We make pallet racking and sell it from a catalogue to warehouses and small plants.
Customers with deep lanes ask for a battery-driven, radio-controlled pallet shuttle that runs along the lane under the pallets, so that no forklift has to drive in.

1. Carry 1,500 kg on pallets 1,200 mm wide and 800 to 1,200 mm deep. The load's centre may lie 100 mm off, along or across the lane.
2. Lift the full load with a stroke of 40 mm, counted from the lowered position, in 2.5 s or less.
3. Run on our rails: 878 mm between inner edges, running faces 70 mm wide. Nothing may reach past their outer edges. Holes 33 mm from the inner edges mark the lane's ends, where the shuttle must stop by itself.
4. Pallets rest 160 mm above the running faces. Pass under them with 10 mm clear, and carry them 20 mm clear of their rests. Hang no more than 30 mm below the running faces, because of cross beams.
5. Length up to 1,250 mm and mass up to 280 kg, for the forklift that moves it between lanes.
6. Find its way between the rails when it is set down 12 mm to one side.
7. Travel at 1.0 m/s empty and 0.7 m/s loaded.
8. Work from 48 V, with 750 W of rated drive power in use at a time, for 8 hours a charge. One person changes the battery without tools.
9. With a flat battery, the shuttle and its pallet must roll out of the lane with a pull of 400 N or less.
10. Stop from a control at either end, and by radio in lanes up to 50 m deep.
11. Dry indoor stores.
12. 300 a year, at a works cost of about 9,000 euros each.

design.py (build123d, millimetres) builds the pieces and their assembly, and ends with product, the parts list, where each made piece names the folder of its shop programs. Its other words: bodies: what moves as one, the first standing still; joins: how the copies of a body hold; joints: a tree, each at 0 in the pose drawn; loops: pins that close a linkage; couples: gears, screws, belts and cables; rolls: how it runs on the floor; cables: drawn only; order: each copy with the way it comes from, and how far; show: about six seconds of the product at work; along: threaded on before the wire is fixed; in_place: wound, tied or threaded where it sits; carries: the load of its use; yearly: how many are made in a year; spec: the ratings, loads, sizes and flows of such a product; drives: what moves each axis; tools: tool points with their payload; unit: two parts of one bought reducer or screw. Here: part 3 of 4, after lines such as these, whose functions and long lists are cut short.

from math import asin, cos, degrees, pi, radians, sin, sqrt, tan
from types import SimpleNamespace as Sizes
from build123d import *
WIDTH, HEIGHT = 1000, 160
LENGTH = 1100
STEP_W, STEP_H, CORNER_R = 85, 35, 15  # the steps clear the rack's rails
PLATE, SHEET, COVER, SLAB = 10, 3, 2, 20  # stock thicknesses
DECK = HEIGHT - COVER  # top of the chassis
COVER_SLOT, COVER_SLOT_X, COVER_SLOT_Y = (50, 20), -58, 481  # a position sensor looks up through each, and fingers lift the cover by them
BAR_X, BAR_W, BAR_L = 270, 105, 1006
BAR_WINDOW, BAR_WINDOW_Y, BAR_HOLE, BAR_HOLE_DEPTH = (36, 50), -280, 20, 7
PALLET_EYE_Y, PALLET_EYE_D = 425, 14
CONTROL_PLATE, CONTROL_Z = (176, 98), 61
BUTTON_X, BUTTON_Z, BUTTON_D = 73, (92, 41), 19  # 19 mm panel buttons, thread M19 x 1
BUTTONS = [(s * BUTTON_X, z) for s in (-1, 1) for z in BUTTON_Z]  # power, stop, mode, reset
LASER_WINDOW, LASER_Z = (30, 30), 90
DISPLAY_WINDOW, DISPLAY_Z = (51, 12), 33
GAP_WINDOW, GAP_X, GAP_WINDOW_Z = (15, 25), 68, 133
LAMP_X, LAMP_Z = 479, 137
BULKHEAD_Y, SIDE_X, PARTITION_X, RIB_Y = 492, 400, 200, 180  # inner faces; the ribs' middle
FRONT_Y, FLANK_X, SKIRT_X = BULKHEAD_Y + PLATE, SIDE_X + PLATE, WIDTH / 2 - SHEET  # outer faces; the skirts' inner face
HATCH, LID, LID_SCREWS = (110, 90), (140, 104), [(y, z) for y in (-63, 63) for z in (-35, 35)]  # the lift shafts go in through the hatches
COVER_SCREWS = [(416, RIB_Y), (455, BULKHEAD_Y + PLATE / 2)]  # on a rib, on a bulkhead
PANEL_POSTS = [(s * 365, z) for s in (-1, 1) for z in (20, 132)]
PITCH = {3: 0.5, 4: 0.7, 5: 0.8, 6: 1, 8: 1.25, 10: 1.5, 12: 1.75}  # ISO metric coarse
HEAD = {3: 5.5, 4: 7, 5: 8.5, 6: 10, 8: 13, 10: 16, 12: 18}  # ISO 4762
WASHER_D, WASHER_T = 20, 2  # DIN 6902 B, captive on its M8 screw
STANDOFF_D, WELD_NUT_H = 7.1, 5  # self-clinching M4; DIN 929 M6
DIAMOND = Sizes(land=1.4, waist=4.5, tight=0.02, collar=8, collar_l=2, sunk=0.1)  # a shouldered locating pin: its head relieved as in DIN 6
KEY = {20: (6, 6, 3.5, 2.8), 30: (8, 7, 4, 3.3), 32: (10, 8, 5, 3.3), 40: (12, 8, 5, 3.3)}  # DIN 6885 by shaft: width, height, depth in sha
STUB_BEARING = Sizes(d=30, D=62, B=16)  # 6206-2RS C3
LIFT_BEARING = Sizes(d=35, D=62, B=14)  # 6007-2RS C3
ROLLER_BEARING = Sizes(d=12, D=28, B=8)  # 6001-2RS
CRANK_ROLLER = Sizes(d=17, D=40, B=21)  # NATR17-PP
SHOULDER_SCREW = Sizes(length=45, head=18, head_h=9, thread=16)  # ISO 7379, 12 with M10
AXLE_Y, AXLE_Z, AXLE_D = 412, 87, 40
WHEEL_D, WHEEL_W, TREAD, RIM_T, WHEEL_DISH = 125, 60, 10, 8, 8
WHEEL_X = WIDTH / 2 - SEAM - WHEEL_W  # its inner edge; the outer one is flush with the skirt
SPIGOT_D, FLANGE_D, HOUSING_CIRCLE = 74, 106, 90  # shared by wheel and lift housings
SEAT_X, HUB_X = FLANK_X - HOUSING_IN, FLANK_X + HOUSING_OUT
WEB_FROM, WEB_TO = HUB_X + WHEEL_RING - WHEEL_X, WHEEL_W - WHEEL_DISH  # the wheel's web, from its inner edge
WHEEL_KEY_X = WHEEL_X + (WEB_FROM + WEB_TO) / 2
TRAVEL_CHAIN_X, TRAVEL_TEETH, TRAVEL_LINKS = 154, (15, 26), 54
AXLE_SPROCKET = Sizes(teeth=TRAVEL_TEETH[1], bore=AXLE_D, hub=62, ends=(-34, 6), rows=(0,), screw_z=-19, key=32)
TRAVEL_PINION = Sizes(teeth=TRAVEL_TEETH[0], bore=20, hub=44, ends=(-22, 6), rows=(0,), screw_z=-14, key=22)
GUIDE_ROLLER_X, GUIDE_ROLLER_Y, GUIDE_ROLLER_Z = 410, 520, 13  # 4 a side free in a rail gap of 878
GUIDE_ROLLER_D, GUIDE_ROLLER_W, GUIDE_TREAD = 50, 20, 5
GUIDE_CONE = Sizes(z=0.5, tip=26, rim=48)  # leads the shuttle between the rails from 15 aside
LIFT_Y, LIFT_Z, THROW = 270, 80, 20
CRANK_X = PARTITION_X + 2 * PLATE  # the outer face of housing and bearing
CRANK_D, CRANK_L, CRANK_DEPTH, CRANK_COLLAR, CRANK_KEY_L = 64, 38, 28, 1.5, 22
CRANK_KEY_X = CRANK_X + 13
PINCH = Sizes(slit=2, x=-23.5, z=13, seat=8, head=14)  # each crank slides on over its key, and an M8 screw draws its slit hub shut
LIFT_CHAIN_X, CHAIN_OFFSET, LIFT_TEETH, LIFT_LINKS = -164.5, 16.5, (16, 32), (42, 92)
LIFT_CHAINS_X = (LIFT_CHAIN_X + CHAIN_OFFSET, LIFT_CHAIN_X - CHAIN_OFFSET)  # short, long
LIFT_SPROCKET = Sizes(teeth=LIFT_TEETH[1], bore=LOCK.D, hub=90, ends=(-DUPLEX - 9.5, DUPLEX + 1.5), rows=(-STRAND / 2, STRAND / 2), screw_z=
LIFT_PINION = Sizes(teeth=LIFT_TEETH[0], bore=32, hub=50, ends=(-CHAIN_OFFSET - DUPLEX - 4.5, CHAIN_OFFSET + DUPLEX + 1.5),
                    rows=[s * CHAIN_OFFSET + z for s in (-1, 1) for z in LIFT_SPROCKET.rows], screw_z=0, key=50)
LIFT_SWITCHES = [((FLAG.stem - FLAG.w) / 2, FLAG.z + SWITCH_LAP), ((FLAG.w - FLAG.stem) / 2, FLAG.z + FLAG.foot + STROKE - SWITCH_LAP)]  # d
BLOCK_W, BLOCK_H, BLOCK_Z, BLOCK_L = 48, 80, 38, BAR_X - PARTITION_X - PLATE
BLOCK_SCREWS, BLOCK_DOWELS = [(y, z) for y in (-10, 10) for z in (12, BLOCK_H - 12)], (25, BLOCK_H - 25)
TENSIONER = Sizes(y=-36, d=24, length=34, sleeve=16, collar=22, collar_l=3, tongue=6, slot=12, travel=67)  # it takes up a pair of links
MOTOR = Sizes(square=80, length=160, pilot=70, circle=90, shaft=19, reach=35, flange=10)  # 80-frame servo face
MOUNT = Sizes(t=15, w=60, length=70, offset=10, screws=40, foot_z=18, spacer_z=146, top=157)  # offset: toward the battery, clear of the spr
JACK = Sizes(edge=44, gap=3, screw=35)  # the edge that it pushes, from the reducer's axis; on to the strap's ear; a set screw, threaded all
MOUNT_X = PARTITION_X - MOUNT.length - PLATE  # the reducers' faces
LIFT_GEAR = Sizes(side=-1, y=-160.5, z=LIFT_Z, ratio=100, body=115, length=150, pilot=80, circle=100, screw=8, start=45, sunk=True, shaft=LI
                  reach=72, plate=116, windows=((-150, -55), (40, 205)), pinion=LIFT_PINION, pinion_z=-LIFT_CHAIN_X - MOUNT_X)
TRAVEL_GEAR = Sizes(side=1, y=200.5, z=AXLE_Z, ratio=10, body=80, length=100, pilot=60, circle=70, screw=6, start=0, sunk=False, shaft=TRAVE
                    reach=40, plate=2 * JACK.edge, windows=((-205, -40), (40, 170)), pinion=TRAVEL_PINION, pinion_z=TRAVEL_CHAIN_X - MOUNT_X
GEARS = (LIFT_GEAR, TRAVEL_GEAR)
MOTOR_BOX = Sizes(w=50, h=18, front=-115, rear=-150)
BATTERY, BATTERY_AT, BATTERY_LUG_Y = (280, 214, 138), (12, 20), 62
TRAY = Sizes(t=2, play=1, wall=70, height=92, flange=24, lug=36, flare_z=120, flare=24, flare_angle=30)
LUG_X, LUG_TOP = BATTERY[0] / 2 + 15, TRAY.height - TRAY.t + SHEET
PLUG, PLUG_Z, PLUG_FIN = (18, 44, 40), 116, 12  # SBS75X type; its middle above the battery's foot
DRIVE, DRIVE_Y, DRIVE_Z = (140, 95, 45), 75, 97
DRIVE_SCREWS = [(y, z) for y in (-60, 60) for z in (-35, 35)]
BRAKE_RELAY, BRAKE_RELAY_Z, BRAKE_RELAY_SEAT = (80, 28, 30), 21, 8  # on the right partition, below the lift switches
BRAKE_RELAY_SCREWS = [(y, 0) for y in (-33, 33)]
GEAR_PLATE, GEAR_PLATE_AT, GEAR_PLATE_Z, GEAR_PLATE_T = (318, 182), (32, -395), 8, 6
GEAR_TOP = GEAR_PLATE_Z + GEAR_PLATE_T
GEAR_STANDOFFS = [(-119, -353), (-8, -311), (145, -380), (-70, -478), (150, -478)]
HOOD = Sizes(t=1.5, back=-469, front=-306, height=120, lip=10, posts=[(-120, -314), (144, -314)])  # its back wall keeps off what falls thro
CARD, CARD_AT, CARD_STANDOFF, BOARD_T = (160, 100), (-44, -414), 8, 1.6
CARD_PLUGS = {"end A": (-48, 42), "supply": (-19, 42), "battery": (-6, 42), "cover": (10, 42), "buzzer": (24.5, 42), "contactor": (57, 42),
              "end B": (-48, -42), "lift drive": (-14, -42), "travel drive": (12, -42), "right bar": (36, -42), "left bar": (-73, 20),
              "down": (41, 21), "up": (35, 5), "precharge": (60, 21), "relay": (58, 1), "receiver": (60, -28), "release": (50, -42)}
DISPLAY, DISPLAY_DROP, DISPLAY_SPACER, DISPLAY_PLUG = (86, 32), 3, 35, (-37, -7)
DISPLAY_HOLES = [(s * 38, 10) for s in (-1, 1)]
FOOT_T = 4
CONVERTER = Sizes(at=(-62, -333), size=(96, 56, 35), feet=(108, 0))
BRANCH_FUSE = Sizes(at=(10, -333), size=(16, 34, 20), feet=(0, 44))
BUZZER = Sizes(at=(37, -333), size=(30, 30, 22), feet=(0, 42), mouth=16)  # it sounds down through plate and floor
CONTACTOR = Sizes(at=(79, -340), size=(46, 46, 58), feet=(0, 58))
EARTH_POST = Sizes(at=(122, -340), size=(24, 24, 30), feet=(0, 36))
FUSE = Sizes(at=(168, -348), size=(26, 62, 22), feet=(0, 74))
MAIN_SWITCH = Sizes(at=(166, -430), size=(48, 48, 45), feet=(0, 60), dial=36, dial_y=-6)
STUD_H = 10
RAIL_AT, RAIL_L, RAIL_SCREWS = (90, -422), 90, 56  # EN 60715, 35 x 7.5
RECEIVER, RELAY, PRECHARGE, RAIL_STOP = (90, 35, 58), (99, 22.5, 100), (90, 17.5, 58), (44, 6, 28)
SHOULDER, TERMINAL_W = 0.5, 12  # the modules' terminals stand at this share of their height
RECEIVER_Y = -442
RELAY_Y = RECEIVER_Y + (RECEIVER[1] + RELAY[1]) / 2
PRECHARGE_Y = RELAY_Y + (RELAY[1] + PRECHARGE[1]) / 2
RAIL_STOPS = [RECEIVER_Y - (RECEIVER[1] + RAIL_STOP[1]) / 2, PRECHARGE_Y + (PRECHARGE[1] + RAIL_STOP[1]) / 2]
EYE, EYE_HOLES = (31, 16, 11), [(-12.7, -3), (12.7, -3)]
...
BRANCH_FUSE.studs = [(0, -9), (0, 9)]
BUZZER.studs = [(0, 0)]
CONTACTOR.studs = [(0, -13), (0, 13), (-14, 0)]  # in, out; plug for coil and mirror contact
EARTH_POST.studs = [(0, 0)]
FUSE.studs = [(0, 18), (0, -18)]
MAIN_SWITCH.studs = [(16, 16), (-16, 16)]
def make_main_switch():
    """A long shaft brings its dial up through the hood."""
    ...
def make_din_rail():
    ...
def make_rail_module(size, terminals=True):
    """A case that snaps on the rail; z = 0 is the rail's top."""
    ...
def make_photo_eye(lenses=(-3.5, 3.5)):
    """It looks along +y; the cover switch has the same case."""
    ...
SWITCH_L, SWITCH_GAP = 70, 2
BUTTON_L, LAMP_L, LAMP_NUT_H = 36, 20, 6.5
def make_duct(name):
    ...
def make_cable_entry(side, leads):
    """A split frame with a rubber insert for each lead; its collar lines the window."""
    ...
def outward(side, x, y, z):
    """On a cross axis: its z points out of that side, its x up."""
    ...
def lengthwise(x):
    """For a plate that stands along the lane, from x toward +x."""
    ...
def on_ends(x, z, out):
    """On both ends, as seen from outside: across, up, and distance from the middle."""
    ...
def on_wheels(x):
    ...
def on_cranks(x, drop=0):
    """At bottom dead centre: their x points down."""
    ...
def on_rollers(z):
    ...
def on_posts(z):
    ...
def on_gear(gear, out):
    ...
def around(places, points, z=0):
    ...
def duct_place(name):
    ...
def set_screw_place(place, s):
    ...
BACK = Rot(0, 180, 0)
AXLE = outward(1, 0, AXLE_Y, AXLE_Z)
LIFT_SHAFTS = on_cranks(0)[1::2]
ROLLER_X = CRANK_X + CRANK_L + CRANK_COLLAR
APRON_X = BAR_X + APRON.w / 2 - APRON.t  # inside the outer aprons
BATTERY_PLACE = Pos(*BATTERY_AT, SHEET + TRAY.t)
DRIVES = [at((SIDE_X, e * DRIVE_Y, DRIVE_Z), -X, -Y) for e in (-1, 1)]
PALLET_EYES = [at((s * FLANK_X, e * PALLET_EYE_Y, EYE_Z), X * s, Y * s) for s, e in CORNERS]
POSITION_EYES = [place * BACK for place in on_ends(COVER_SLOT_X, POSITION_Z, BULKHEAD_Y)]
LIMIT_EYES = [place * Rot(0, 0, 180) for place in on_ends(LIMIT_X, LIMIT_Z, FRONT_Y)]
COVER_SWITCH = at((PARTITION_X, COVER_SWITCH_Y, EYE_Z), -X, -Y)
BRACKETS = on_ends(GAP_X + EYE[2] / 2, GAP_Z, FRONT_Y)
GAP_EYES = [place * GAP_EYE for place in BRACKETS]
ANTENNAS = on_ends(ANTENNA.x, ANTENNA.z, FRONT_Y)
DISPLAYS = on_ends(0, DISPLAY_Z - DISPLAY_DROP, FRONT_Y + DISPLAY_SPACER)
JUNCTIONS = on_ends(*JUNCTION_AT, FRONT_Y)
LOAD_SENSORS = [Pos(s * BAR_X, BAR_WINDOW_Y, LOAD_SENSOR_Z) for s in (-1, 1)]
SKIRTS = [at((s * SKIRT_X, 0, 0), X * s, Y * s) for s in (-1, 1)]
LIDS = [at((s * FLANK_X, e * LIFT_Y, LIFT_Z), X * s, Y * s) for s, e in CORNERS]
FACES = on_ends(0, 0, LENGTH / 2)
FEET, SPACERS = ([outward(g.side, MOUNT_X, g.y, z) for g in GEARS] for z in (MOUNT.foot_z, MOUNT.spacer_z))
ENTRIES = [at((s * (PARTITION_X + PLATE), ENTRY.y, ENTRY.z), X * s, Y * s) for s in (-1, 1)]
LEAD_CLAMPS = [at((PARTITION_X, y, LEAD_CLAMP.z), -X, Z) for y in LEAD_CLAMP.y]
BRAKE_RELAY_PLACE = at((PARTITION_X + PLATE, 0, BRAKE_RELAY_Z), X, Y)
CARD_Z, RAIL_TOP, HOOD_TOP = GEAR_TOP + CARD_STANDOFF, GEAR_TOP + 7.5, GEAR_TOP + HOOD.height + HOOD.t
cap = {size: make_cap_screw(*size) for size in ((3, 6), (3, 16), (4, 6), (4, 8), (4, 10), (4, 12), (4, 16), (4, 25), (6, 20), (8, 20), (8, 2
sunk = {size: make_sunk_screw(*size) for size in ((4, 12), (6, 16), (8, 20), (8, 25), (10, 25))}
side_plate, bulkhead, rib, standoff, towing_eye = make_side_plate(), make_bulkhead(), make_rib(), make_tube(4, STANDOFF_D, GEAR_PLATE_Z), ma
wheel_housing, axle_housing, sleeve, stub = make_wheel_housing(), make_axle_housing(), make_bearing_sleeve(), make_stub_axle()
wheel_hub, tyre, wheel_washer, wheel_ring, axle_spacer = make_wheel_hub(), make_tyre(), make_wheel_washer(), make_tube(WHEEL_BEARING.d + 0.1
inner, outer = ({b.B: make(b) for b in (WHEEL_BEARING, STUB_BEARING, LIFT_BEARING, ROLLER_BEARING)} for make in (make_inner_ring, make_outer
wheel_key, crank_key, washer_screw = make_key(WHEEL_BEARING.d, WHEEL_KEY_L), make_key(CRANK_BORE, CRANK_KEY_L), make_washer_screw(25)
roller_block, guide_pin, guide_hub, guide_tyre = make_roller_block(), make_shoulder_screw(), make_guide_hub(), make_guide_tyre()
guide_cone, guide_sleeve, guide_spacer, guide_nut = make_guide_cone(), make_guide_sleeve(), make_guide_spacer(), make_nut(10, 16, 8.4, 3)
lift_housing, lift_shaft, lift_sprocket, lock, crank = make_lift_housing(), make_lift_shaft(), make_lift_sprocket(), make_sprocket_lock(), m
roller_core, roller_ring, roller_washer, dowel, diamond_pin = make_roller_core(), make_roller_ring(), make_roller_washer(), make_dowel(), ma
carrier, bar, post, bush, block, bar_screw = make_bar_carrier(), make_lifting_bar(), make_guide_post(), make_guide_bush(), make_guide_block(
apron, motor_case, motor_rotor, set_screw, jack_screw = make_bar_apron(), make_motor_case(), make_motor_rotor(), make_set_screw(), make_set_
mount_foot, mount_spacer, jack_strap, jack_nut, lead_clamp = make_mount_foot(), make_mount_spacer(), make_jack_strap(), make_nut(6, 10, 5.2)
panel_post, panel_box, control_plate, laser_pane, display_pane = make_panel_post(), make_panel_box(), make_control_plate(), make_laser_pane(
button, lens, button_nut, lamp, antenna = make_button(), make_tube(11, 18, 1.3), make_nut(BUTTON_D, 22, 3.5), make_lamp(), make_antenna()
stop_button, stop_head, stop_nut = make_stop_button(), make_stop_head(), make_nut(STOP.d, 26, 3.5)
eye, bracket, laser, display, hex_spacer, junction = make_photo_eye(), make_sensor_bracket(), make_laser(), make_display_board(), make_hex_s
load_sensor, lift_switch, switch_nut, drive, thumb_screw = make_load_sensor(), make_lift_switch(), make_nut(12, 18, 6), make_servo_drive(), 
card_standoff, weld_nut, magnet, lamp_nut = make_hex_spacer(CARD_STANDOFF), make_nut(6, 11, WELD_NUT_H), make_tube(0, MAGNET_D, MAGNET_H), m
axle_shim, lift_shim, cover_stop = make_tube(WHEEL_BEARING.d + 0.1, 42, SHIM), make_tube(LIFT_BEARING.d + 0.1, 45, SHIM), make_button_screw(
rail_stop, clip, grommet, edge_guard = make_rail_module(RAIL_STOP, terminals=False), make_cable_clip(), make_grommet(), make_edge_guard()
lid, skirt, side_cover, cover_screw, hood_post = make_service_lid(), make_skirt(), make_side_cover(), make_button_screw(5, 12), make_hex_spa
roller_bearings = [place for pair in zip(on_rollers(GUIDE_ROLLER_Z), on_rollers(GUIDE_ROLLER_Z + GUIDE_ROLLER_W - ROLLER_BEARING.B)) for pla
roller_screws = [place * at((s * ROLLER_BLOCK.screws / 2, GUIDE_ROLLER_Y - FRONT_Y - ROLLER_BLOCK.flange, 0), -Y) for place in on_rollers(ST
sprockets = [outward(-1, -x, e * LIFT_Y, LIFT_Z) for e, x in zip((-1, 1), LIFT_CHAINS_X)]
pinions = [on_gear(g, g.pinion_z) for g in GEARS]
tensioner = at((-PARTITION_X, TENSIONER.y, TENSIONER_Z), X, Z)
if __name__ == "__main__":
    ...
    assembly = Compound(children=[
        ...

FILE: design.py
        *[place * outer[STUB_BEARING.B] for place in on_wheels(SEAT_X)[:2]],  # Stub bearing outer
        *[place * sleeve for place in on_wheels(SEAT_X + STUB_BEARING.B)[:2]],  # Bearing sleeve
        *[place * wheel_ring for place in on_wheels(HUB_X)],  # Wheel ring
        *[place * wheel_key for place in on_wheels(WHEEL_KEY_X)],  # Wheel key
        *[place * wheel_hub for place in on_wheels(WHEEL_X)],  # Wheel hub
        *[place * tyre for place in on_wheels(WHEEL_X)],  # Tyre
        *[place * wheel_washer for place in on_wheels(WHEEL_X + WEB_TO)],  # Wheel washer
        *[place * sunk[10, 25] for place in on_wheels(WHEEL_X + WHEEL_W)],  # Wheel screw

        *[place * roller_block for place in on_rollers(STEP_H)],  # Roller block
        *[place * washer_screw for place in roller_screws],  # Roller block screw
        *[place * guide_pin for place in on_rollers(GUIDE_CONE.z + SHOULDER_SCREW.head_h)],  # Guide pin
        *[place * guide_cone for place in on_rollers(GUIDE_CONE.z)],  # Guide cone
        *[place * inner[ROLLER_BEARING.B] for place in roller_bearings],  # Guide bearing inner
        *[place * outer[ROLLER_BEARING.B] for place in roller_bearings],  # Guide bearing outer
        *[place * guide_sleeve for place in on_rollers(GUIDE_ROLLER_Z + ROLLER_BEARING.B)],  # Guide sleeve
        *[place * guide_spacer for place in on_rollers(GUIDE_ROLLER_Z + GUIDE_ROLLER_W)],  # Guide spacer
        *[place * guide_hub for place in on_rollers(GUIDE_ROLLER_Z)],  # Guide hub
        *[place * guide_tyre for place in on_rollers(GUIDE_ROLLER_Z)],  # Guide tyre
        *[place * guide_nut for place in on_rollers(STEP_H + SLAB)],  # Guide nut

        *[place * lift_shaft for place in LIFT_SHAFTS],  # Lift shaft
        *[place * lift_sprocket for place in sprockets],  # Lift sprocket
        *[place * lock for place in sprockets],  # Sprocket lock

        *[place * lift_shim for place in on_cranks(LIFT_SHOULDER)],  # Lift shim
        *[place * lift_housing for place in on_cranks(PARTITION_X + PLATE)],  # Lift housing
        *[place * cap[8, 20] for place in around(on_cranks(CRANK_X), polar(HOUSING_CIRCLE))],  # Lift housing screw
        *[place * inner[LIFT_BEARING.B] for place in on_cranks(CRANK_X - LIFT_BEARING.B)],  # Lift bearing inner
        *[place * outer[LIFT_BEARING.B] for place in on_cranks(CRANK_X - LIFT_BEARING.B)],  # Lift bearing outer
        *[place * crank_key for place in on_cranks(CRANK_KEY_X)],  # Crank key
        *[place * crank for place in on_cranks(CRANK_X)],  # Crank
        *[place * sunk[8, 25] for place in on_cranks(CRANK_X + CRANK_L)],  # Crank screw
        *[place * at((PINCH.x, PINCH.seat, PINCH.z), Y) * cap[8, 25] for place in on_cranks(CRANK_X)],  # Pinch screw
        *[place * roller_core for place in on_cranks(ROLLER_X, THROW)],  # Crank roller core
        *[place * roller_ring for place in on_cranks(ROLLER_X, THROW)],  # Crank roller
        *[place * roller_washer for place in on_cranks(ROLLER_X + CRANK_ROLLER.B, THROW)],  # Roller washer
        *[place * sunk[6, 16] for place in on_cranks(ROLLER_X + CRANK_ROLLER.B + 5, THROW)],  # Roller screw
        *[place * block for place in on_posts(BLOCK_Z)],  # Guide block
        *[place * end * bush for place in on_posts(BLOCK_Z) for end in (BACK, Pos(0, 0, BLOCK_H))],  # Guide bush
        *[place * at((-BLOCK_L - PLATE, 0, BLOCK_DOWELS[0]), X) * dowel for place in on_posts(BLOCK_Z)],  # Guide dowel
        *[place * at((-BLOCK_L - PLATE + DIAMOND.sunk, 0, BLOCK_DOWELS[1]), X, Z) * diamond_pin for place in on_posts(BLOCK_Z)],  # Diamond pin
        *[place * at((-BLOCK_L - PLATE, y, z), -X) * cap[8, 25] for place in on_posts(BLOCK_Z) for y, z in BLOCK_SCREWS],  # Guide block screw
        *[place * post for place in on_posts(DECK)],  # Guide post
        *[lengthwise(s * BAR_X - SLAB / 2) * carrier for s in (-1, 1)],  # Bar carrier
        *[Pos(s * BAR_X, 0, DECK) * bar for s in (-1, 1)],  # Lifting bar
        *[Pos(s * BAR_X, 0, DECK) * Rot(0, 0, turn) * apron for s in (-1, 1) for turn in (0, 180)],  # Bar apron
        *[place * bar_screw for place in on_posts(DECK + PLATE - BAR_HOLE_DEPTH)],  # Bar screw
        *[place * load_sensor for place in LOAD_SENSORS],  # Load sensor
        *[place * cap[4, 12] for place in around(LOAD_SENSORS, [(0, e * LOAD_SENSOR_HOLES / 2) for e in (-1, 1)], 6)],  # Load sensor screw

        *[on_gear(g, -g.length) * motor_case for g in GEARS],  # Servo motor
        *[on_gear(g, -g.length) * motor_rotor for g in GEARS],  # Servo rotor
        *[on_gear(g, -g.length - MOTOR.flange) * Pos(x, y) * BACK * cap[6, 20] for g in GEARS for x, y in polar(MOTOR.circle)],  # Motor screw
        on_gear(LIFT_GEAR, 0) * make_reducer_case(LIFT_GEAR),  # Lift reducer-1
        on_gear(LIFT_GEAR, 0) * make_reducer_input(LIFT_GEAR),  # Lift reducer input-1
        on_gear(LIFT_GEAR, 0) * make_reducer_output(LIFT_GEAR),  # Lift reducer output-1
        on_gear(LIFT_GEAR, 0) * make_lift_motor_plate(),  # Lift motor plate-1
        *[place * sunk[8, 25] for place in around([on_gear(LIFT_GEAR, PLATE)], polar(LIFT_GEAR.circle, LIFT_GEAR.start))],  # Lift reducer screw
        pinions[0] * make_lift_pinion(),  # Lift pinion-1
        pinions[0] * Pos(0, 0, middle(LIFT_PINION)) * make_key(LIFT_PINION.bore, LIFT_PINION.key),  # Lift pinion key-1
        on_gear(TRAVEL_GEAR, 0) * make_reducer_case(TRAVEL_GEAR),  # Travel reducer-1
        on_gear(TRAVEL_GEAR, 0) * make_reducer_input(TRAVEL_GEAR),  # Travel reducer input-1
        on_gear(TRAVEL_GEAR, 0) * make_reducer_output(TRAVEL_GEAR),  # Travel reducer output-1
        on_gear(TRAVEL_GEAR, 0) * make_travel_motor_plate(),  # Travel motor plate-1
        *[place * cap[6, 20] for place in around([on_gear(TRAVEL_GEAR, PLATE)], polar(TRAVEL_GEAR.circle, TRAVEL_GEAR.start))],  # Travel reducer screw
        pinions[1] * make_travel_pinion(),  # Travel pinion-1
        pinions[1] * Pos(0, 0, middle(TRAVEL_PINION)) * make_key(TRAVEL_PINION.bore, TRAVEL_PINION.key),  # Travel pinion key-1
        *[set_screw_place(p, s) * set_screw for p, s in zip((*pinions, AXLE * Pos(0, 0, TRAVEL_CHAIN_X)), (LIFT_PINION, TRAVEL_PINION, AXLE_SPROCKET))],  # Set screw
        *[place * Pos(0, 0, PLATE) * mount_foot for place in FEET],  # Mount foot
        *[place * BACK * sunk[8, 20] for place in around(FEET, mount_holes())],  # Foot screw
        *[place * washer_screw for place in around(FEET, mount_holes(), 2 * PLATE + MOUNT.length)],  # Mount screw
        *[place * Pos(0, 0, PLATE) * mount_spacer for place in SPACERS],  # Mount spacer
        *[place * jack_strap for place in SPACERS],  # Jack strap
        *[place * BACK * cap[8, 100] for place in around(SPACERS, mount_holes(), -PLATE)],  # Strap screw
        *[place * at((0, -JACK.edge - JACK.screw, PLATE / 2), -Y, X) * jack_screw for place in SPACERS],  # Jack screw
        *[place * at((0, EAR_Y, PLATE / 2), -Y, X) * jack_nut for place in SPACERS],  # Jack nut
        at((LIFT_CHAINS_X[0], LIFT_GEAR.y, LIFT_Z), X, -Y) * make_chain(LIFT_TEETH, LIFT_Y + LIFT_GEAR.y, LIFT_LINKS[0], LIFT_SPROCKET.rows),  # Short lift chain-1
        at((LIFT_CHAINS_X[1], LIFT_GEAR.y, LIFT_Z), X, Y) * make_chain(LIFT_TEETH, LIFT_Y - LIFT_GEAR.y, LIFT_LINKS[1], LIFT_SPROCKET.rows),  # Long lift chain-1
        at((TRAVEL_CHAIN_X, TRAVEL_GEAR.y, AXLE_Z), X, Y) * make_chain(TRAVEL_TEETH, AXLE_Y - TRAVEL_GEAR.y, TRAVEL_LINKS),  # Travel chain-1
        tensioner * Pos(0, 0, TENSIONER.collar_l) * make_tensioner(),  # Tensioner-1
        tensioner * make_tensioner_sleeve(),  # Tensioner sleeve-1
        tensioner * BACK * Pos(0, 0, PLATE) * washer_screw,  # Tensioner screw-1

        BATTERY_PLACE * make_battery(),  # Battery-1
        BATTERY_PLACE * Pos((BATTERY[0] + PLUG[0]) / 2, 0, PLUG_Z) * make_battery_plug(),  # Battery plug-1
        *[BATTERY_PLACE * Pos(s * LUG_X, s * BATTERY_LUG_Y, LUG_TOP) * thumb_screw for s in (-1, 1)],  # Battery screw
        *[Pos(*BATTERY_AT, SHEET) * Pos(s * LUG_X, s * BATTERY_LUG_Y, TRAY.height - TRAY.t - WELD_NUT_H) * weld_nut for s in (-1, 1)],  # Tray nut
        *[place * drive for place in DRIVES],  # Servo drive
        *[place * BACK * cap[4, 16] for place in around(DRIVES, DRIVE_SCREWS, -PLATE)],  # Drive screw
        BRAKE_RELAY_PLACE * make_brake_relay(),  # Brake relay-1
        *[place * cap[4, 16] for place in around([BRAKE_RELAY_PLACE], BRAKE_RELAY_SCREWS, BRAKE_RELAY_SEAT)],  # Relay screw
        *[Pos(x, y) * standoff for x, y in GEAR_STANDOFFS],  # Plate standoff
        Pos(*GEAR_PLATE_AT, GEAR_PLATE_Z) * make_electrical_plate(),  # Electrical plate-1
        *[Pos(x, y, GEAR_TOP) * cap[4, 12] for x, y in GEAR_STANDOFFS],  # Plate screw
        *[Pos(x, y, GEAR_TOP) * card_standoff for x, y in CARD_STANDOFFS],  # Card standoff
        Pos(*CARD_AT, CARD_Z) * make_control_card(),  # Control card-1
        *[Pos(x, y, CARD_Z + BOARD_T) * cap[3, 6] for x, y in CARD_STANDOFFS],  # Card screw
        Pos(*CONVERTER.at, GEAR_TOP) * switchgear(CONVERTER, CONVERTER.studs),  # Converter-1
        Pos(*BRANCH_FUSE.at, GEAR_TOP) * switchgear(BRANCH_FUSE, BRANCH_FUSE.studs),  # Branch fuse-1
        Pos(*BUZZER.at, GEAR_TOP) * switchgear(BUZZER, BUZZER.studs, round_body=True),  # Buzzer-1
        Pos(*CONTACTOR.at, GEAR_TOP) * switchgear(CONTACTOR, CONTACTOR.studs, round_body=True),  # Contactor-1
        Pos(*EARTH_POST.at, GEAR_TOP) * switchgear(EARTH_POST, EARTH_POST.studs, round_body=True),  # Minus post-1
        Pos(*FUSE.at, GEAR_TOP) * switchgear(FUSE, FUSE.studs),  # Fuse-1
        Pos(*MAIN_SWITCH.at, GEAR_TOP) * make_main_switch(),  # Main switch-1
        *[Pos(x, y, GEAR_TOP + FOOT_T) * cap[4, 10] for x, y in gear_plate_screws()],  # Switchgear screw
        Pos(*RAIL_AT, GEAR_TOP) * make_din_rail(),  # Equipment rail-1
        *[Pos(x, y, GEAR_TOP + 1) * cap[4, 6] for x, y in RAIL_HOLES],  # Rail screw
        Pos(RAIL_AT[0], RELAY_Y, RAIL_TOP) * make_rail_module(RELAY),  # Safety relay-1
        Pos(RAIL_AT[0], RECEIVER_Y, RAIL_TOP) * make_rail_module(RECEIVER),  # Receiver-1
        Pos(RAIL_AT[0], PRECHARGE_Y, RAIL_TOP) * make_rail_module(PRECHARGE),  # Precharge unit-1
        *[Pos(RAIL_AT[0], y, RAIL_TOP) * rail_stop for y in RAIL_STOPS],  # Rail stop
        *[Pos(x, y, GEAR_TOP) * hood_post for x, y in HOOD.posts],  # Hood post
        Pos(*GEAR_PLATE_AT, GEAR_TOP) * make_hood(),  # Electrics hood-1
        *[Pos(x, y, HOOD_TOP) * cap[4, 8] for x, y in HOOD.posts],  # Hood screw
        *[place * antenna for place in ANTENNAS],  # Antenna
        *[place * cap[4, 12] for place in around(ANTENNAS, [(s * ANTENNA.screws / 2, 0) for s in (-1, 1)], FOOT_T)],  # Antenna screw
        duct_place("Signal duct") * make_duct("Signal duct"),  # Signal duct-1
        duct_place("Power duct") * make_duct("Power duct"),  # Power duct-1
        duct_place("Switch duct") * make_duct("Switch duct"),  # Switch duct-1
        duct_place("Cross duct") * make_duct("Cross duct"),  # Cross duct-1
        *[at((s * APRON_X, BAR_WINDOW_Y, CLIP_Z), -X * s, Z) * clip for s in (-1, 1)],  # Bar clip
        *[at((s * SIDE_X, CLIP_Y, 100), -X * s, Z) * clip for s in (-1, 1)],  # Frame clip
        *[place * grommet for place in on_ends(POSITION_LEAD_X, PORTS_RIGHT["position"], FRONT_Y)],  # Grommet
        *[Pos(s * (PARTITION_X + PLATE / 2), y, z) * edge_guard for s, y, z in EDGE_GUARDS],  # Edge guard
        ENTRIES[0] * make_cable_entry(-1, LEFT_LEADS.values()),  # Left cable entry-1
        ENTRIES[1] * make_cable_entry(1, RIGHT_LEADS),  # Right cable entry-1
        *[place * cap[4, 16] for place in around(ENTRIES, ENTRY.screws, ENTRY.t)],  # Entry screw
        *[place * lead_clamp for place in LEAD_CLAMPS],  # Lead clamp
        *[place * Pos(0, 0, LEAD_CLAMP.size[2]) * cap[4, 25] for place in LEAD_CLAMPS],  # Lead clamp screw
        *[outward(1, BAR_X - SLAB / 2 - SWITCH_GAP, y, z) * lift_switch for y, z in LIFT_SWITCHES],  # Lift switch
        *[outward(1, x, y, z) * switch_nut for x in (PARTITION_X + PLATE, PARTITION_X - 6) for y, z in LIFT_SWITCHES],  # Switch nut
        *[place * eye for place in PALLET_EYES],  # Pallet sensor
        *[place * eye for place in POSITION_EYES],  # Position sensor
        *[place * eye for place in LIMIT_EYES],  # Limit sensor
        *[place * eye for place in GAP_EYES],  # Gap sensor
        COVER_SWITCH * make_photo_eye(lenses=[0]),  # Cover switch-1
        *[place * cap[3, 16] for place in around([*PALLET_EYES, *POSITION_EYES, *LIMIT_EYES, *GAP_EYES, COVER_SWITCH], EYE_HOLES, EYE[2])],  # Sensor screw
        *[place * bracket for place in BRACKETS],  # Sensor bracket
        *[place * cap[4, 12] for place in around(BRACKETS, BRACKET.screws, SHEET)],  # Bracket screw
        *[place * laser for place in on_ends(0, LASER_Z, FRONT_Y)],  # Distance laser
        *[place * BACK * cap[4, 16] for place in around(on_ends(0, LASER_Z, BULKHEAD_Y), [(0, e * LASER_HOLES / 2) for e in (-1, 1)])],  # Laser screw
        *[place * hex_spacer for place in around(DISPLAYS, DISPLAY_HOLES, -DISPLAY_SPACER)],  # Display spacer
        *[place * display for place in DISPLAYS],  # Display board
        *[place * cap[3, 6] for place in around(DISPLAYS, DISPLAY_HOLES, BOARD_T)],  # Display screw
        *[place * junction for place in JUNCTIONS],  # Junction box
        *[place * cap[4, 12] for place in around(JUNCTIONS, [(0, e * JUNCTION_SCREWS / 2) for e in (-1, 1)], FOOT_T)],  # Junction screw

        FACES[0] * make_end_panel(),  # End panel-1
        FACES[1] * make_aisle_panel(),  # Aisle panel-1
        *[place * panel_box for place in around(FACES, [PANEL_BOX_AT], -SHEET)],  # Panel box
        *[place * BACK * panel_post for place in around(FACES, PANEL_POSTS, -SHEET)],  # Panel post
        *[place * BACK * cap[6, 20] for place in around(on_ends(0, 0, BULKHEAD_Y), PANEL_POSTS)],  # Panel screw
        *[place * control_plate for place in around(FACES, [(0, CONTROL_Z)])],  # Control plate
        *[place * laser_pane for place in around(FACES, [(0, LASER_Z)], -SHEET)],  # Laser pane
        *[place * display_pane for place in around(FACES, [(0, DISPLAY_Z)], -SHEET)],  # Display pane
        *[place * button for place in around(FACES, BUTTONS[:1], COVER)],  # Power button
        *[place * lens for place in around(FACES, BUTTONS[:1], COVER + 0.5)],  # Power button ring
        *[place * stop_button for place in around(FACES, BUTTONS[1:2], COVER)],  # Stop button
        *[place * stop_head for place in around(FACES, BUTTONS[1:2], COVER)],  # Stop button head
        *[place * button for place in around(FACES, BUTTONS[2:], COVER)],  # Push button
        *[place * BACK * button_nut for place in around(FACES, BUTTONS[:1] + BUTTONS[2:], -SHEET)],  # Button nut
        *[place * BACK * stop_nut for place in around(FACES, BUTTONS[1:2], -SHEET)],  # Stop nut
        *[place * lamp for place in around(FACES, [(s * LAMP_X, LAMP_Z) for s in (-1, 1)])],  # Corner lamp
        *[place * BACK * lamp_nut for place in around(FACES, [(s * LAMP_X, LAMP_Z) for s in (-1, 1)], -SHEET)],  # Lamp nut
        *[place * lid for place in LIDS],  # Service lid
        *[place * cap[4, 8] for place in around(LIDS, LID_SCREWS, COVER)],  # Lid screw
        *[place * skirt for place in SKIRTS],  # Skirt
        *[place * sunk[4, 12] for place in around(SKIRTS, SKIRT_SCREWS, SHEET)],  # Skirt screw
        *[Rot(0, 0, turn) * Pos(WIDTH / 2, 0, HEIGHT) * side_cover for turn in (180, 0)],  # Side cover
        *[Pos(s * x, e * y, HEIGHT) * cover_screw for s, e in CORNERS for x, y in COVER_SCREWS],  # Cover screw
        Pos(0, 0, HEIGHT) * make_centre_cover(),  # Centre cover-1
    ])


# ================================================================ cables
def course(d, corners, body="chassis"):
    """Points of a cable that runs through these corners, each rounded."""
    spots = [Vector(c) for c in corners]
    legs = [b - a for a, b in zip(spots, spots[1:])]
    ways = [leg.normalized() for leg in legs]
    points = [(spots[0], ways[0])]
    for spot, before, after in zip(spots[1:], ways, ways[1:]):
        back = 3.2 * d * tan(radians(before.get_angle(after)) / 2)
        points += [(spot - before * back, before), (spot + after * back, after)]
    points.append((spots[-1], ways[-1]))
    return [[body, [round(v, 1) for v in p], [round(v, 3) for v in way]] for p, way in points]


def cable(d, colour, *corners):
    return {"d": d, "finish": f"{colour} rubber", "through": course(d, corners)}


def hop(d, colour, a, b, z):
    """From one upright terminal over to another."""
    return cable(d, colour, a, (*a[:2], z), (*b[:2], z), b)


def stud(unit, k):
    return (unit.at[0] + unit.studs[k][0], unit.at[1] + unit.studs[k][1], GEAR_TOP + unit.size[2] + STUD_H)


def lug(unit, k, way):
    """A ring lug that leaves a stud sideways."""
    return tuple(Vector(stud(unit, k)) + way * 4 - Z * 4)


def card(plug):
    return (CARD_AT[0] + CARD_PLUGS[plug][0], CARD_AT[1] + CARD_PLUGS[plug][1], CARD_Z + BOARD_T)


def rise(point, z):
    return (*point[:2], z)


def terminal(size, y, side):
    return (RAIL_AT[0] + side * (size[0] - TERMINAL_W) / 2, y, RAIL_TOP + SHOULDER * size[2] + PORT_L)


def aerial(side):
    """A socket on top of the receiver."""
    return (RAIL_AT[0] + side * 10, RECEIVER_Y, RAIL_TOP + RECEIVER[2])


def to_drive(e, port, lane, z):
    """Along a lane of the right bay, and up into a drive's lower plugs."""
    x, y = SIDE_X - DRIVE[2] / 2, e * DRIVE_Y - DRIVE_PORTS[port]
    return [(lane, y - 45, z), (x, y, z), (x, y, DRIVE_Z - DRIVE[1] / 2 - PORT_L)]


def power_run(e, port, lane, y, z):
    """From the cable entry down to the floor, and along the duct."""
    return [(235, POWER_Y, z), (lane, y, z), (lane, y, 10), *to_drive(e, port, lane, 10)]


def signal_run(plug, z, x, lane):
    """From the card along the hood's back wall, through the cable entry, and down into the duct."""
    return [card(plug), rise(card(plug), z), (card(plug)[0] + 35, SIGNAL_Y, z), (235, SIGNAL_Y, z), (x, -450, z), (x, -450, BUS_Z), (x, -385, BUS_Z), (lane, -345, BUS_Z)]


def battery_cable(colour, up, drop, *rest):
    """Straight down from the plug, and through both clamps."""
    x, z = PARTITION_X - LEAD_CLAMP.out, LEAD_CLAMP.z + up * LEAD_CLAMP.pitch / 2
    start = PLUG_MIDDLE + up * 12
    return cable(7, colour, (*PLUG_END, start), (PLUG_END[0], drop, start), (x, drop, z), (x, rest[0], z), *rest[1:])


def brake_port(name):
    return (PARTITION_X + PLATE + BRAKE_RELAY[2] + PORT_L, BRAKE_PORTS[name], BRAKE_RELAY_Z)


def motor_cables(gear, e, box_end, name):
    """Power and encoder go straight to the drive, and the brake by way of its relay."""
    x, y = gear.side * (MOUNT_X - gear.length + box_end), gear.y - gear.side * (MOTOR.square + MOTOR_BOX.h) / 2
    plug = lambda up: (SIDE_X - DRIVE[2] - PORT_L, e * DRIVE_Y, DRIVE_Z - 15 + up)
    power, brake, encoder = MOTOR_PORTS
    relay_x = PARTITION_X + PLATE + BRAKE_RELAY[2] / 2
    return [*[cable(d, colour, (x, y, gear.z + up), (230, y, gear.z + up), (310, *plug(up)[1:]), plug(up)) for d, colour, up in ((8, "orange", power), (6, "green", encoder))],
            cable(4, "black", (x, y, gear.z), (relay_x, y, gear.z), (relay_x, e * 62, BRAKE_RELAY_Z), (relay_x, e * (BRAKE_RELAY[0] / 2 + PORT_L), BRAKE_RELAY_Z)),
            cable(4, "black", plug(brake), (328, *plug(brake)[1:]), (298, *brake_port(name)[1:]), brake_port(name))]


def bar_cable(s, body, *rest):
    """Down from the bar's sensor, through a loop that hangs between two clips, and on over the wheel housing."""
    x, wall, z = s * (APRON_X - CLIP_EYE), s * (SIDE_X - CLIP_EYE), LOAD_SENSOR_Z + 7
    on_bar = course(4, [(s * (BAR_X + LOAD_SENSOR[0] / 2), BAR_WINDOW_Y, z), (x, BAR_WINDOW_Y, z), (x, BAR_WINDOW_Y, 92)], body)
    return {"d": 4, "finish": "grey rubber", "through": on_bar + course(4, [(wall, CLIP_Y, 92), (wall, CLIP_Y, 137), *rest])}


def switch_cable(k, plug, x, y, lane, z):
    """Down to the floor, along the duct beside the battery's leads, and under the lift shaft to the card."""
    y0, z0 = LIFT_SWITCHES[k]
    return cable(4, "grey", (BAR_X - SLAB / 2 - SWITCH_GAP - SWITCH_L, y0, z0), (x, y0, z0), (x, y0, z), (167, y0 - 40, z), (167, y, z), (lane, y, z + 10),
                 (lane, -345, z + 10), (lane, -362, z + 46), rise(card(plug), z + 46), card(plug))

def end_cables(e):
    """The leads in one nose; corners are across, up and out. Those of the panel end at its box, whose one lead lies in a loop, so the panel comes 250 away while it is plugged in."""
    out, right, left, top = FRONT_Y + PORT_OUT, JUNCTION_AT[0] + JUNCTION[0] / 2 + PORT_L, JUNCTION_AT[0] - JUNCTION[0] / 2 - PORT_L, JUNCTION_AT[1] + JUNCTION[1] / 2 + PORT_L
    port = lambda name: [(POSITION_LEAD_X - 16, PORTS_RIGHT[name], out), (right, PORTS_RIGHT[name], out)]
    flat = lambda *points: [(x, z, out) for x, z in points]
    eye_x, eye_end, lamp_end, body, high, near = FLANK_X + EYE[2] / 2, PALLET_EYE_Y + EYE[0] / 2, LENGTH / 2 - LAMP_L, 8.5, DECK - 5, FRONT_Y + 8
    plug = (DISPLAY_PLUG[0], DISPLAY_Z - DISPLAY_DROP + DISPLAY_PLUG[1], FRONT_Y + DISPLAY_SPACER + BOARD_T + 2)
    inside, limit_out = BULKHEAD_Y - EYE[2] / 2, FRONT_Y + EYE[2] / 2
    box_left, box_right, box_top, box_out = PANEL_BOX_AT[0] - PANEL_BOX[0] / 2, PANEL_BOX_AT[0] + PANEL_BOX[0] / 2, PANEL_BOX_AT[1] + PANEL_BOX[1] / 2, LENGTH / 2 - 13
    gap = [(GAP_X, GAP_Z - back * sin(radians(GAP_TILT)), GAP_OUT - back * cos(radians(GAP_TILT))) for back in (EYE[1] / 2, 24)]
    on_panel = [
        *[[(-BUTTON_X, z + way * body, y), (-BUTTON_X, 63, y), (box_left, 63, y)] for z, way, y in zip(BUTTON_Z, (-1, 1), (533, 528))],
        *[[(BUTTON_X + body, z, 530), (box_left, z, 530)] for z in BUTTON_Z],
        *[[(s * LAMP_X, LAMP_Z, lamp_end), (s * LAMP_X, LAMP_Z, 517), (s * 455, 143, 517), (s * 435, high, box_out), *[(PANEL_BOX_AT[0] + s * 7, z, box_out) for z in (high, box_top)]] for s in (-1, 1)],
    ]
    loop = [(box_right, 95, box_out), (320, 95, box_out), (320, PORTS_RIGHT["panel"], near), (-95, PORTS_RIGHT["panel"], near), *port("panel")]
    on_frame = [
        [(-LASER[0] / 2, PORTS_RIGHT["laser"], near), (-95, PORTS_RIGHT["laser"], near), *port("laser")],
        [*gap, (-95, *gap[1][1:]), *port("gap")],
        [(LIMIT_X, LIMIT_Z + EYE[1] / 2, limit_out), (LIMIT_X, PORTS_LEFT["limit"], limit_out), *flat((-440, PORTS_LEFT["limit"]), (left, PORTS_LEFT["limit"]))],
        [(COVER_SLOT_X - EYE[0] / 2, POSITION_Z, inside), (POSITION_LEAD_X, POSITION_Z, inside), (POSITION_LEAD_X, PORTS_RIGHT["position"], inside - 10),
         *flat((POSITION_LEAD_X, PORTS_RIGHT["position"]), (right, PORTS_RIGHT["position"]))],
        [plug, (-92, *plug[1:]), *port("display")],
        [(-eye_x, EYE_Z, eye_end), *flat((-eye_x, EYE_Z), (-280, EYE_Z), (-230, PORTS_LEFT["pallet"]), (left, PORTS_LEFT["pallet"]))],
        [(eye_x, EYE_Z, eye_end), *flat((eye_x, EYE_Z), (200, EYE_Z), (150, high), (PALLET_PORT_X, high), (PALLET_PORT_X, top))],
    ]
    return [cable(d, "grey", *[(-e * x, e * y, z) for x, z, y in run]) for d, runs in ((4, on_panel + on_frame), (6, [loop])) for run in runs]


PLUG_END, PLUG_MIDDLE = (BATTERY_AT[0] + (BATTERY[0] + PLUG[0]) / 2, BATTERY_AT[1] - PLUG[1]), SHEET + TRAY.t + PLUG_Z
TRUNK_Y, TRUNK_Z, SWITCH_X = BULKHEAD_Y - PORT_L, JUNCTION_AT[1], PARTITION_X - EYE[2] / 2
TRUNK_LANE, AERIAL_LANE, BUS_Z = -DUCT_X - 3, -DUCT_X + 5, 21  # side by side in the signal duct; over the power leads in theirs
TRUNK_B, AERIAL_B, LEFT_BAR = (LEFT_LEADS[name][1:] for name in ("trunk", "antenna", "bar"))
CABLES = [
    battery_cable("red", 1, -72, -290, (FUSE.at[0], -312, lug(FUSE, 0, Y)[2]), lug(FUSE, 0, Y)),
    battery_cable("black", -1, -48, -300.5, (EARTH_POST.at[0], -300.5, 50), lug(EARTH_POST, 0, Y)),
    cable(4, "violet", (*PLUG_END, PLUG_MIDDLE), (PLUG_END[0], -60, PLUG_MIDDLE), (PLUG_END[0], -60, 8), (PLUG_END[0], -290, 8), (-50, -290, 8),
          (-50, -300, 60), rise(card("battery"), 60), card("battery")),
    hop(7, "red", stud(FUSE, 1), stud(MAIN_SWITCH, 0), 98),
    hop(7, "red", stud(MAIN_SWITCH, 1), stud(CONTACTOR, 0), 105),
    cable(7, "red", lug(CONTACTOR, 1, X), (143, -327, 78), (143, POWER_Y, ENTRY_Z[2]), *power_run(-1, "plus", 334, -416, ENTRY_Z[2])),
    cable(7, "red", stud(CONTACTOR, 1), rise(stud(CONTACTOR, 1), 106), (143, -335, 106), (143, POWER_Y, ENTRY_Z[3]), *power_run(1, "plus", 317, -426, ENTRY_Z[3])),
    cable(7, "black", lug(EARTH_POST, 0, -Y), (122, -364, 50), (160, POWER_Y, ENTRY_Z[0]), *power_run(-1, "minus", 342.5, -396, ENTRY_Z[0])),
    cable(7, "black", lug(EARTH_POST, 0, X), (149, -340, 50), (149, POWER_Y, ENTRY_Z[1]), *power_run(1, "minus", 325.5, -407, ENTRY_Z[1])),
    cable(7, "red", lug(CONTACTOR, 0, -X), (40, -353, 78), rise(stud(BRANCH_FUSE, 0), 78), stud(BRANCH_FUSE, 0)),
    hop(3, "red", stud(BRANCH_FUSE, 1), stud(CONVERTER, 0), 82),
    cable(3, "red", lug(BRANCH_FUSE, 1, X), (24, -324, 40), (24, -324, 66), (53, -372, 66), rise(terminal(PRECHARGE, PRECHARGE_Y + 4, -1), 72), terminal(PRECHARGE, PRECHARGE_Y + 4, -1)),
    cable(3, "red", terminal(PRECHARGE, PRECHARGE_Y, 1), rise(terminal(PRECHARGE, PRECHARGE_Y, 1), 91), (106, -370, 91), (106, -310, 91), (79, -310, 78), lug(CONTACTOR, 1, Y)),
    cable(3, "black", stud(EARTH_POST, 0), rise(stud(EARTH_POST, 0), 66), (EARTH_POST.at[0], -306, 66), (20, -306, 55), (-5, -321, 55), lug(CONVERTER, 1, X)),
    hop(5, "grey", stud(CONVERTER, 2), card("supply"), 80),
    hop(3, "grey", card("buzzer"), stud(BUZZER, 0), 92),
    hop(4, "yellow", card("contactor"), stud(CONTACTOR, 2), 100),
    hop(4, "yellow", card("precharge"), terminal(PRECHARGE, PRECHARGE_Y - 4, -1), 80),
    hop(5, "yellow", card("relay"), terminal(RELAY, RELAY_Y, -1), 97),
    hop(5, "grey", card("receiver"), terminal(RECEIVER, RECEIVER_Y, -1), 78),
    cable(4, "yellow", (SWITCH_X, COVER_SWITCH_Y - EYE[0] / 2, EYE_Z), (SWITCH_X, -323, EYE_Z), (SWITCH_X, -323, 122), (-34, -323, 122), rise(card("cover"), 122), card("cover")),
    cable(2.5, "black", (ANTENNA.x, -BULKHEAD_Y, ANTENNA.z), (ANTENNA.x, -480, ANTENNA.z), (-138, -480, 30), (-138, -463, 60), (-110, -463, 95), (60, -463, 95), rise(aerial(1), 95), aerial(1)),
    cable(2.5, "black", (-ANTENNA.x, BULKHEAD_Y, ANTENNA.z), (-ANTENNA.x, 442, ANTENNA.z), (90, 442, 7), (-150, 442, 7), (-185, 442, 32), (AERIAL_LANE, 442, 32), (AERIAL_LANE, 375, 7),
          (AERIAL_LANE, AERIAL_B[0], 7), (AERIAL_LANE, *AERIAL_B), (-170, *AERIAL_B), (-120, AERIAL_B[0], 118), (20, AERIAL_B[0], 118), rise(aerial(-1), 118), aerial(-1)),
    cable(5, "violet", *signal_run("lift drive", ENTRY_Z[3], 307, 328), *to_drive(-1, "bus", 328, BUS_Z)),
    cable(5, "violet", *signal_run("travel drive", ENTRY_Z[2], 300, 321), *to_drive(1, "bus", 321, BUS_Z)),
    cable(4, "yellow", *signal_run("release", ENTRY_Z[0], 293, 314.5), (314.5, *brake_port("release")[1:]), brake_port("release")),
    *motor_cables(LIFT_GEAR, -1, MOTOR_BOX.rear, "lift drive"),
    *motor_cables(TRAVEL_GEAR, 1, MOTOR_BOX.front, "travel drive"),
    bar_cable(-1, "left bar", (-355, LEFT_BAR[0], 137), (-355, *LEFT_BAR), (-180, *LEFT_BAR), rise(card("left bar"), LEFT_BAR[1]), card("left bar")),
    bar_cable(1, "right bar", (355, SIGNAL_Y, 137), (355, SIGNAL_Y, ENTRY_Z[1]), (20, SIGNAL_Y, ENTRY_Z[1]), rise(card("right bar"), ENTRY_Z[1]), card("right bar")),
    switch_cable(0, "down", 167, -282, -3, 22),
    switch_cable(1, "up", 174.5, -276, -9, 16),
    cable(8, "grey", (TRUNK_X, -TRUNK_Y, TRUNK_Z), (TRUNK_X, -440, TRUNK_Z), (-100, -425, TRUNK_Z), rise(card("end A"), TRUNK_Z), card("end A")),
    cable(8, "grey", card("end B"), rise(card("end B"), TRUNK_B[1]), (-150, *TRUNK_B), (TRUNK_LANE, *TRUNK_B), (TRUNK_LANE, TRUNK_B[0], 9), (TRUNK_LANE, 380, 9), (TRUNK_LANE, CROSS_DUCT_Y, 45),
          (-185, CROSS_DUCT_Y, 45), (-150, CROSS_DUCT_Y, 12), (-TRUNK_X, CROSS_DUCT_Y, 12), (-TRUNK_X, CROSS_DUCT_Y, TRUNK_Z), (-TRUNK_X, TRUNK_Y, TRUNK_Z)),
    *end_cables(-1),
    *end_cables(1),
]


# ================================================================ product
def made(material, finish, *names):
    return {name: {"folder": name.lower().replace(" ", "_"), "material": material, "finish": finish} for name in names}


def standard(code, *names, **more):
    return {name: {"bought": code, **more} for name in names}


def unit(name, material, finish, grams, *threads):
    return {"bought": name, "material": material, "finish": finish, "grams": grams, **({"threads": list(threads)} if threads else {})}


def thread(d, start, end, male=False, pitch=None):
    return {"male": male, "d": d, "pitch": pitch or PITCH[d], "from": list(start), "to": list(end)}


def key(shaft, length):
    width, height = KEY[shaft][:2]
    return unit(f"parallel key DIN 6885 A {width}x{height}x{length}", "steel C45", "steel", round(width * height * length * 0.0074))


def spacer_unit(length, size=3):
    threads = thread(size, (0, 0, 0), (0, 0, -6), True), thread(size, (0, 0, length), (0, 0, max(length - 10, 2)))
    return unit(f"hexagon spacer M{size}x{length}, male-female", "brass C360", "brass", round(0.007 * HEAD[size] ** 2 * length, 1), *threads)


def reducer(name, gear, grams):
    title = f"planetary reducer {gear.ratio}:1, frame {gear.body}, {grams[3]} N m"
    taps = [thread(gear.screw, (x, y, 0), (x, y, -2 * gear.screw - 2)) for x, y in polar(gear.circle, gear.start)]
    taps += [thread(6, (x, y, -gear.length), (x, y, 14 - gear.length)) for x, y in polar(MOTOR.circle)]
    return {name: unit(title, "steel C45", "blackened steel", grams[0], *taps), f"{name} input": unit(title, "steel C45", "steel", grams[1]),
            f"{name} output": unit(title, "steel C45", "steel", grams[2])}


def copies(name, *numbers):
    return [f"{name}-{k}" for k in numbers]


def first(name, count):
    return copies(name, *range(1, count + 1))


def share(name, k, each):
    """The copies that belong to the k-th of several like places."""
    return copies(name, *range((k - 1) * each + 1, k * each + 1))


def every(k, *names):
    return [f"{name}-{k}" for name in names]


def put(names, way=None, travel=30):
    step = {"put": [names] if isinstance(names, str) else names}
    return step if way is None else {**step, "from": list(way), "travel": travel}


def led(name, *moves):
    return {"put": [name], "path": [list(move) for move in moves]}


def group(name, steps, way, travel):
    return [{"group": name, "steps": steps}, put("@" + name, way, travel)]


def hinge(name, point, axis=X, on="chassis", **more):
    return {"name": name, "type": "hinge", "on": on, "moves": name, "at": list(point), "axis": list(axis), **more}


def wheel_parts(k):
    return every(k, "Wheel bearing inner", "Wheel ring", "Wheel key", "Wheel hub", "Tyre", "Wheel washer", "Wheel screw")


def shaft_parts(k):
    ends = [every(j, "Lift shim", "Lift bearing inner", "Crank key", "Crank", "Crank screw", "Pinch screw", "Crank roller core", "Roller washer", "Roller screw") for j in (2 * k - 1, 2 * k)]
    return every(k, "Lift shaft", "Lift sprocket", "Sprocket lock") + ends[0] + ends[1]


def bar_parts(k):
    return every(k, "Bar carrier", "Lifting bar", "Load sensor", "Bar clip") + share("Bar apron", k, 2) + share("Load sensor screw", k, 2) + copies("Guide post", k, k + 2) + copies("Bar screw", k, k + 2)


def rings(name, k):
    return every(k, f"{name} inner", f"{name} outer")


def fit_wheel(k, out):
    stub = [put(f"Wheel housing-{k}"), put(rings("Stub bearing", k), -out), put(f"Bearing sleeve-{k}", out, 70), put(rings("Wheel bearing", k), out), put(f"Stub axle-{k}", -out, 130)]
    cartridge = stub if k <= 2 else [put(f"Axle housing-{k - 2}"), put(rings("Wheel bearing", k), out)]
    return [*group(f"wheel bearing {k}", cartridge, out, 140), put(share("Wheel housing screw", k, 4), out),
            put(f"Pallet sensor-{k}", out), put(share("Sensor screw", k, 2), out), put(f"Wheel ring-{k}", out, 40), put(f"Wheel key-{k}", Z),
            *group(f"wheel {k}", [put(f"Wheel hub-{k}"), {"put": [f"Tyre-{k}"], "in_place": "poured"}], out, 60),
            put(f"Wheel washer-{k}", out), put(f"Wheel screw-{k}", out)]


def fit_lift_shaft(k):
    return [*group(f"lift sprocket {k}", [put(f"Lift sprocket-{k}"), put(f"Sprocket lock-{k}", X)], Z, 150), put(f"Lift shaft-{k}", X, 760)]


def fit_crank(k, out):
    return [put(f"Lift shim-{k}", out, 50), *group(f"lift bearing {k}", [put(f"Lift housing-{k}"), put(rings("Lift bearing", k), out)], out, 60), put(share("Lift housing screw", k, 4), out),
            led(f"Crank key-{k}", -Z * 10, out * 40, Z * 130), *group(f"crank {k}", [put(f"Crank-{k}"), put(f"Pinch screw-{k}", Y * out.X, 45)], out, 40), put(f"Crank screw-{k}", out)]


def fit_crank_roller(k, out):
    return [put(every(k, "Crank roller core", "Crank roller"), out), put(f"Roller washer-{k}", out), put(f"Roller screw-{k}", out)]


def fit_guide(k, out):
    block = [put(f"Guide block-{k}"), put(f"Guide bush-{2 * k - 1}", -Z), put(f"Guide bush-{2 * k}", Z), put(every(k, "Guide dowel", "Diamond pin"), -out)]
    return [{"group": f"guide {k}", "steps": block}, led(f"@guide {k}", out * 15, Z * 130), put(share("Guide block screw", k, 4), -out), put(f"Guide post-{k}", Z, 160)]


def fit_gearmotor(k, name, out):
    plate = [put(f"{name} motor plate-1"), put(f"Mount foot-{k}", out), put(share("Foot screw", k, 2), -out)]
    steps = [put(every(1, f"{name} reducer", f"{name} reducer input", f"{name} reducer output")), put(every(k, "Servo motor", "Servo rotor"), -out, 50),
             put(share("Motor screw", k, 4), -out, 170), *group(f"{name} mount", plate, out, 70), put(first(f"{name} reducer screw", 4), out),
             put(f"{name} pinion key-1", Z, 10), put(f"{name} pinion-1", out, 70), put(f"Set screw-{k}", Z, 15)]
    return [*group(f"{name} gearmotor", steps, Z, 170), put(share("Mount screw", k, 2), out, 45),
            put(every(k, "Mount spacer", "Jack strap"), Z), put(share("Strap screw", k, 2), -out, 110),
            *group(f"{name} jack", [put(f"Jack screw-{k}"), put(f"Jack nut-{k}", -Y * out.X)], Y * out.X, 20)]


def fit_entry(k, out):
    return [led(("Left cable entry-1", "Right cable entry-1")[k - 1], out * 12, Z * 140), put(share("Entry screw", k, 4), out)]


def fit_bar(k):
    bar = [put(f"Bar carrier-{k}"), put(f"Lifting bar-{k}", Z), put(share("Bar apron", k, 2), -Z, 140), put(f"Bar clip-{k}", -Z, 140)]
    return [*group(f"bar {k}", bar, Z, 150), put(copies("Bar screw", k, k + 2), Z, 50), put(f"Load sensor-{k}", Z), put(share("Load sensor screw", k, 2), Z)]


def fit_guide_roller(k, out):
    roller = [put(f"Guide hub-{k}"), {"put": [f"Guide tyre-{k}"], "in_place": "poured"}, put(rings("Guide bearing", 2 * k - 1), -Z), put(f"Guide sleeve-{k}", Z),
              put(rings("Guide bearing", 2 * k), Z), put(f"Guide cone-{k}", -Z), put(f"Guide pin-{k}", -Z, 80), put(f"Guide spacer-{k}", Z, 50), put(f"Roller block-{k}", Z, 40), put(f"Guide nut-{k}", Z)]
    return [*group(f"guide roller {k}", roller, out, 70), put(share("Roller block screw", k, 2), out)]


def fit_end(k, out):
    across = out.cross(Z)
    sensor = [put(f"Sensor bracket-{k}"), put(f"Gap sensor-{k}", across), put(share("Sensor screw", k + 8, 2), across)]
    panel = [put(PANELS[k - 1]), put(share("Panel post", k, 4), -out, 50), put(f"Panel box-{k}", -out, 50),
             *group(f"control plate {k}", [put(f"Control plate-{k}"), put(every(k, "Laser pane", "Display pane"), -out)], out, 20),
             put(every(k, "Power button", "Power button ring"), out, 45), put(every(k, "Stop button", "Stop button head"), out, 45), put(share("Push button", k, 2), out, 45),
             put(share("Button nut", k, 3) + every(k, "Stop nut"), -out, 50), put(share("Corner lamp", k, 2), out), put(share("Lamp nut", k, 2), -out, 50)]
    return [put(f"Position sensor-{k}", -out), put(share("Sensor screw", k + 4, 2), -out), put(f"Grommet-{k}", out),
            put(f"Distance laser-{k}", out), put(share("Laser screw", k, 2), -out),
            put(f"Limit sensor-{k}", out), put(share("Sensor screw", k + 6, 2), out), put(f"Antenna-{k}", out), put(share("Antenna screw", k, 2), out),
            *group(f"gap sensor {k}", sensor, out, 50), put(share("Bracket screw", k, 2), out), put(share("Display spacer", k, 2), out),
            put(f"Display board-{k}", out), put(share("Display screw", k, 2), out), put(f"Junction box-{k}", out), put(share("Junction screw", k, 2), out),
            *group(f"end {k}", panel, out, 70), put(share("Panel screw", k, 4), -out)]


def fit_lid(k, out):
    return [put(f"Service lid-{k}", out), put(share("Lid screw", k, 4), out)]


def steps(fit, ways):
    return [step for k, way in enumerate(ways, 1) for step in fit(k, way)]


STEEL, RED, GREY, ZINC, NICKEL, OILED = "mild steel S235", "#d41a22 paint", "#a9a9ab paint", "zinc steel", "nickel", "blackened steel"
SERVO = "servo motor 48 V 750 W, 2.4 N m, 3000 rpm, with 24 V brake and 2500-line encoder"
NEEDLE_ROLLER = "needle roller bearing NATR17-PP 17x40x21"
POWER_BUTTON = "latching push button 19 mm, 24 V 2 A, with green ring lamp"
STOP_BUTTON = "latching emergency stop button 22 mm, short body, red 40 mm head on yellow collar, 24 V 2 A, two positively opening contacts"
BUTTON_THREAD = thread(BUTTON_D, (0, 0, 0), (0, 0, -18), True, 1)
PHOTO_EYE = unit("photoelectric sensor 24 V 0.5 W, PNP", "ABS", "#2a1214 plastic", 10)
WASHER_SCREW = unit("socket screw M8x25 with captive washer, DIN 6900-1", "steel C45", ZINC, 19, thread(8, (0, 0, 0), (0, 0, WASHER_T - 25), True))
WHEEL_ROLLERS, STUB_BALLS, LIFT_BALLS = "spherical roller bearing BS2-2206-2RS 30x62x25", "ball bearing 6206-2RS C3 30x62x16", "ball bearing 6007-2RS C3 35x62x14"
PANELS = ["End panel-1", "Aisle panel-1"]
LONG_PLATES = ["Left partition-1", "Right partition-1", *first("Side plate", 2)]
BAR_TOP = DECK + PLATE

product = {
    "name": "Two-way pallet shuttle, 1500 kg",
    "yearly": 300,
    "pieces": {
        **made(STEEL, "dark grey paint", "Floor pan", "Battery tray", "Left partition", "Right partition", "Side plate", "Bulkhead", "Rib", "Towing eye"),
        **made("steel DC01", "dark grey paint", "Service lid"),
        **made(STEEL, RED, "End panel", "Aisle panel", "Panel post", "Skirt"),
        **made("steel DC01", RED, "Centre cover"),
        **made("steel DC01", "black paint", "Side cover"),
        **made("structural steel S355", GREY, "Lifting bar"),
        **made("steel DC01", GREY, "Bar apron"),
        **made("wear steel 450 HB", GREY, "Bar carrier"),
        **made("aluminium 5052-H32", "aluminium", "Control plate", "Electrical plate", "Electrics hood"),
        **made("acrylic", "#1c0c0c clear", "Laser pane", "Display pane"),
        **made("steel C45", NICKEL, "Drive axle", "Stub axle", "Wheel housing", "Axle housing", "Lift housing"),
        **made("steel C45", OILED, "Axle sprocket", "Travel pinion", "Lift sprocket"),
        **made("alloy steel 42CrMo4", "chrome", "Guide post"),
        **made("alloy steel 42CrMo4", OILED, "Lift shaft", "Crank", "Lift pinion"),
        **made(STEEL, ZINC, "Wheel hub", "Guide hub", "Roller block", "Lift motor plate", "Travel motor plate", "Mount foot", "Mount spacer", "Jack strap"),
        **made("free-cutting steel 11SMnPb30", ZINC, "Bearing sleeve", "Wheel washer", "Guide sleeve", "Guide spacer", "Guide cone", "Roller washer", "Axle spacer",
               "Tensioner sleeve"),
        **made("TPU", "#b5ad96 plastic", "Tyre", "Guide tyre"),
        **made("aluminium 6061-T6", "aluminium", "Guide block"),
        **made("acetal (POM)", "white plastic", "Tensioner"),
        **made("galvanised steel DX51D", ZINC, "Sensor bracket"),
        **made("FR4", "green plastic", "Control card"),
        **made("FR4", "black plastic", "Display board"),

        **standard("ISO4762 M3x6", "Card screw", "Display screw"),
        **standard("ISO4762 M3x16", "Sensor screw"),
        **standard("ISO4762 M4x6", "Rail screw"),
        **standard("ISO4762 M4x8", "Lid screw", "Hood screw"),
        **standard("ISO4762 M4x10", "Switchgear screw"),
        **standard("ISO4762 M4x12", "Load sensor screw", "Bracket screw", "Junction screw", "Plate screw", "Antenna screw"),
        **standard("ISO4762 M4x16", "Drive screw", "Laser screw", "Entry screw", "Relay screw"),
        **standard("ISO4762 M4x25", "Lead clamp screw"),
        **standard("ISO4762 M6x20", "Motor screw", "Travel reducer screw", "Panel screw"),
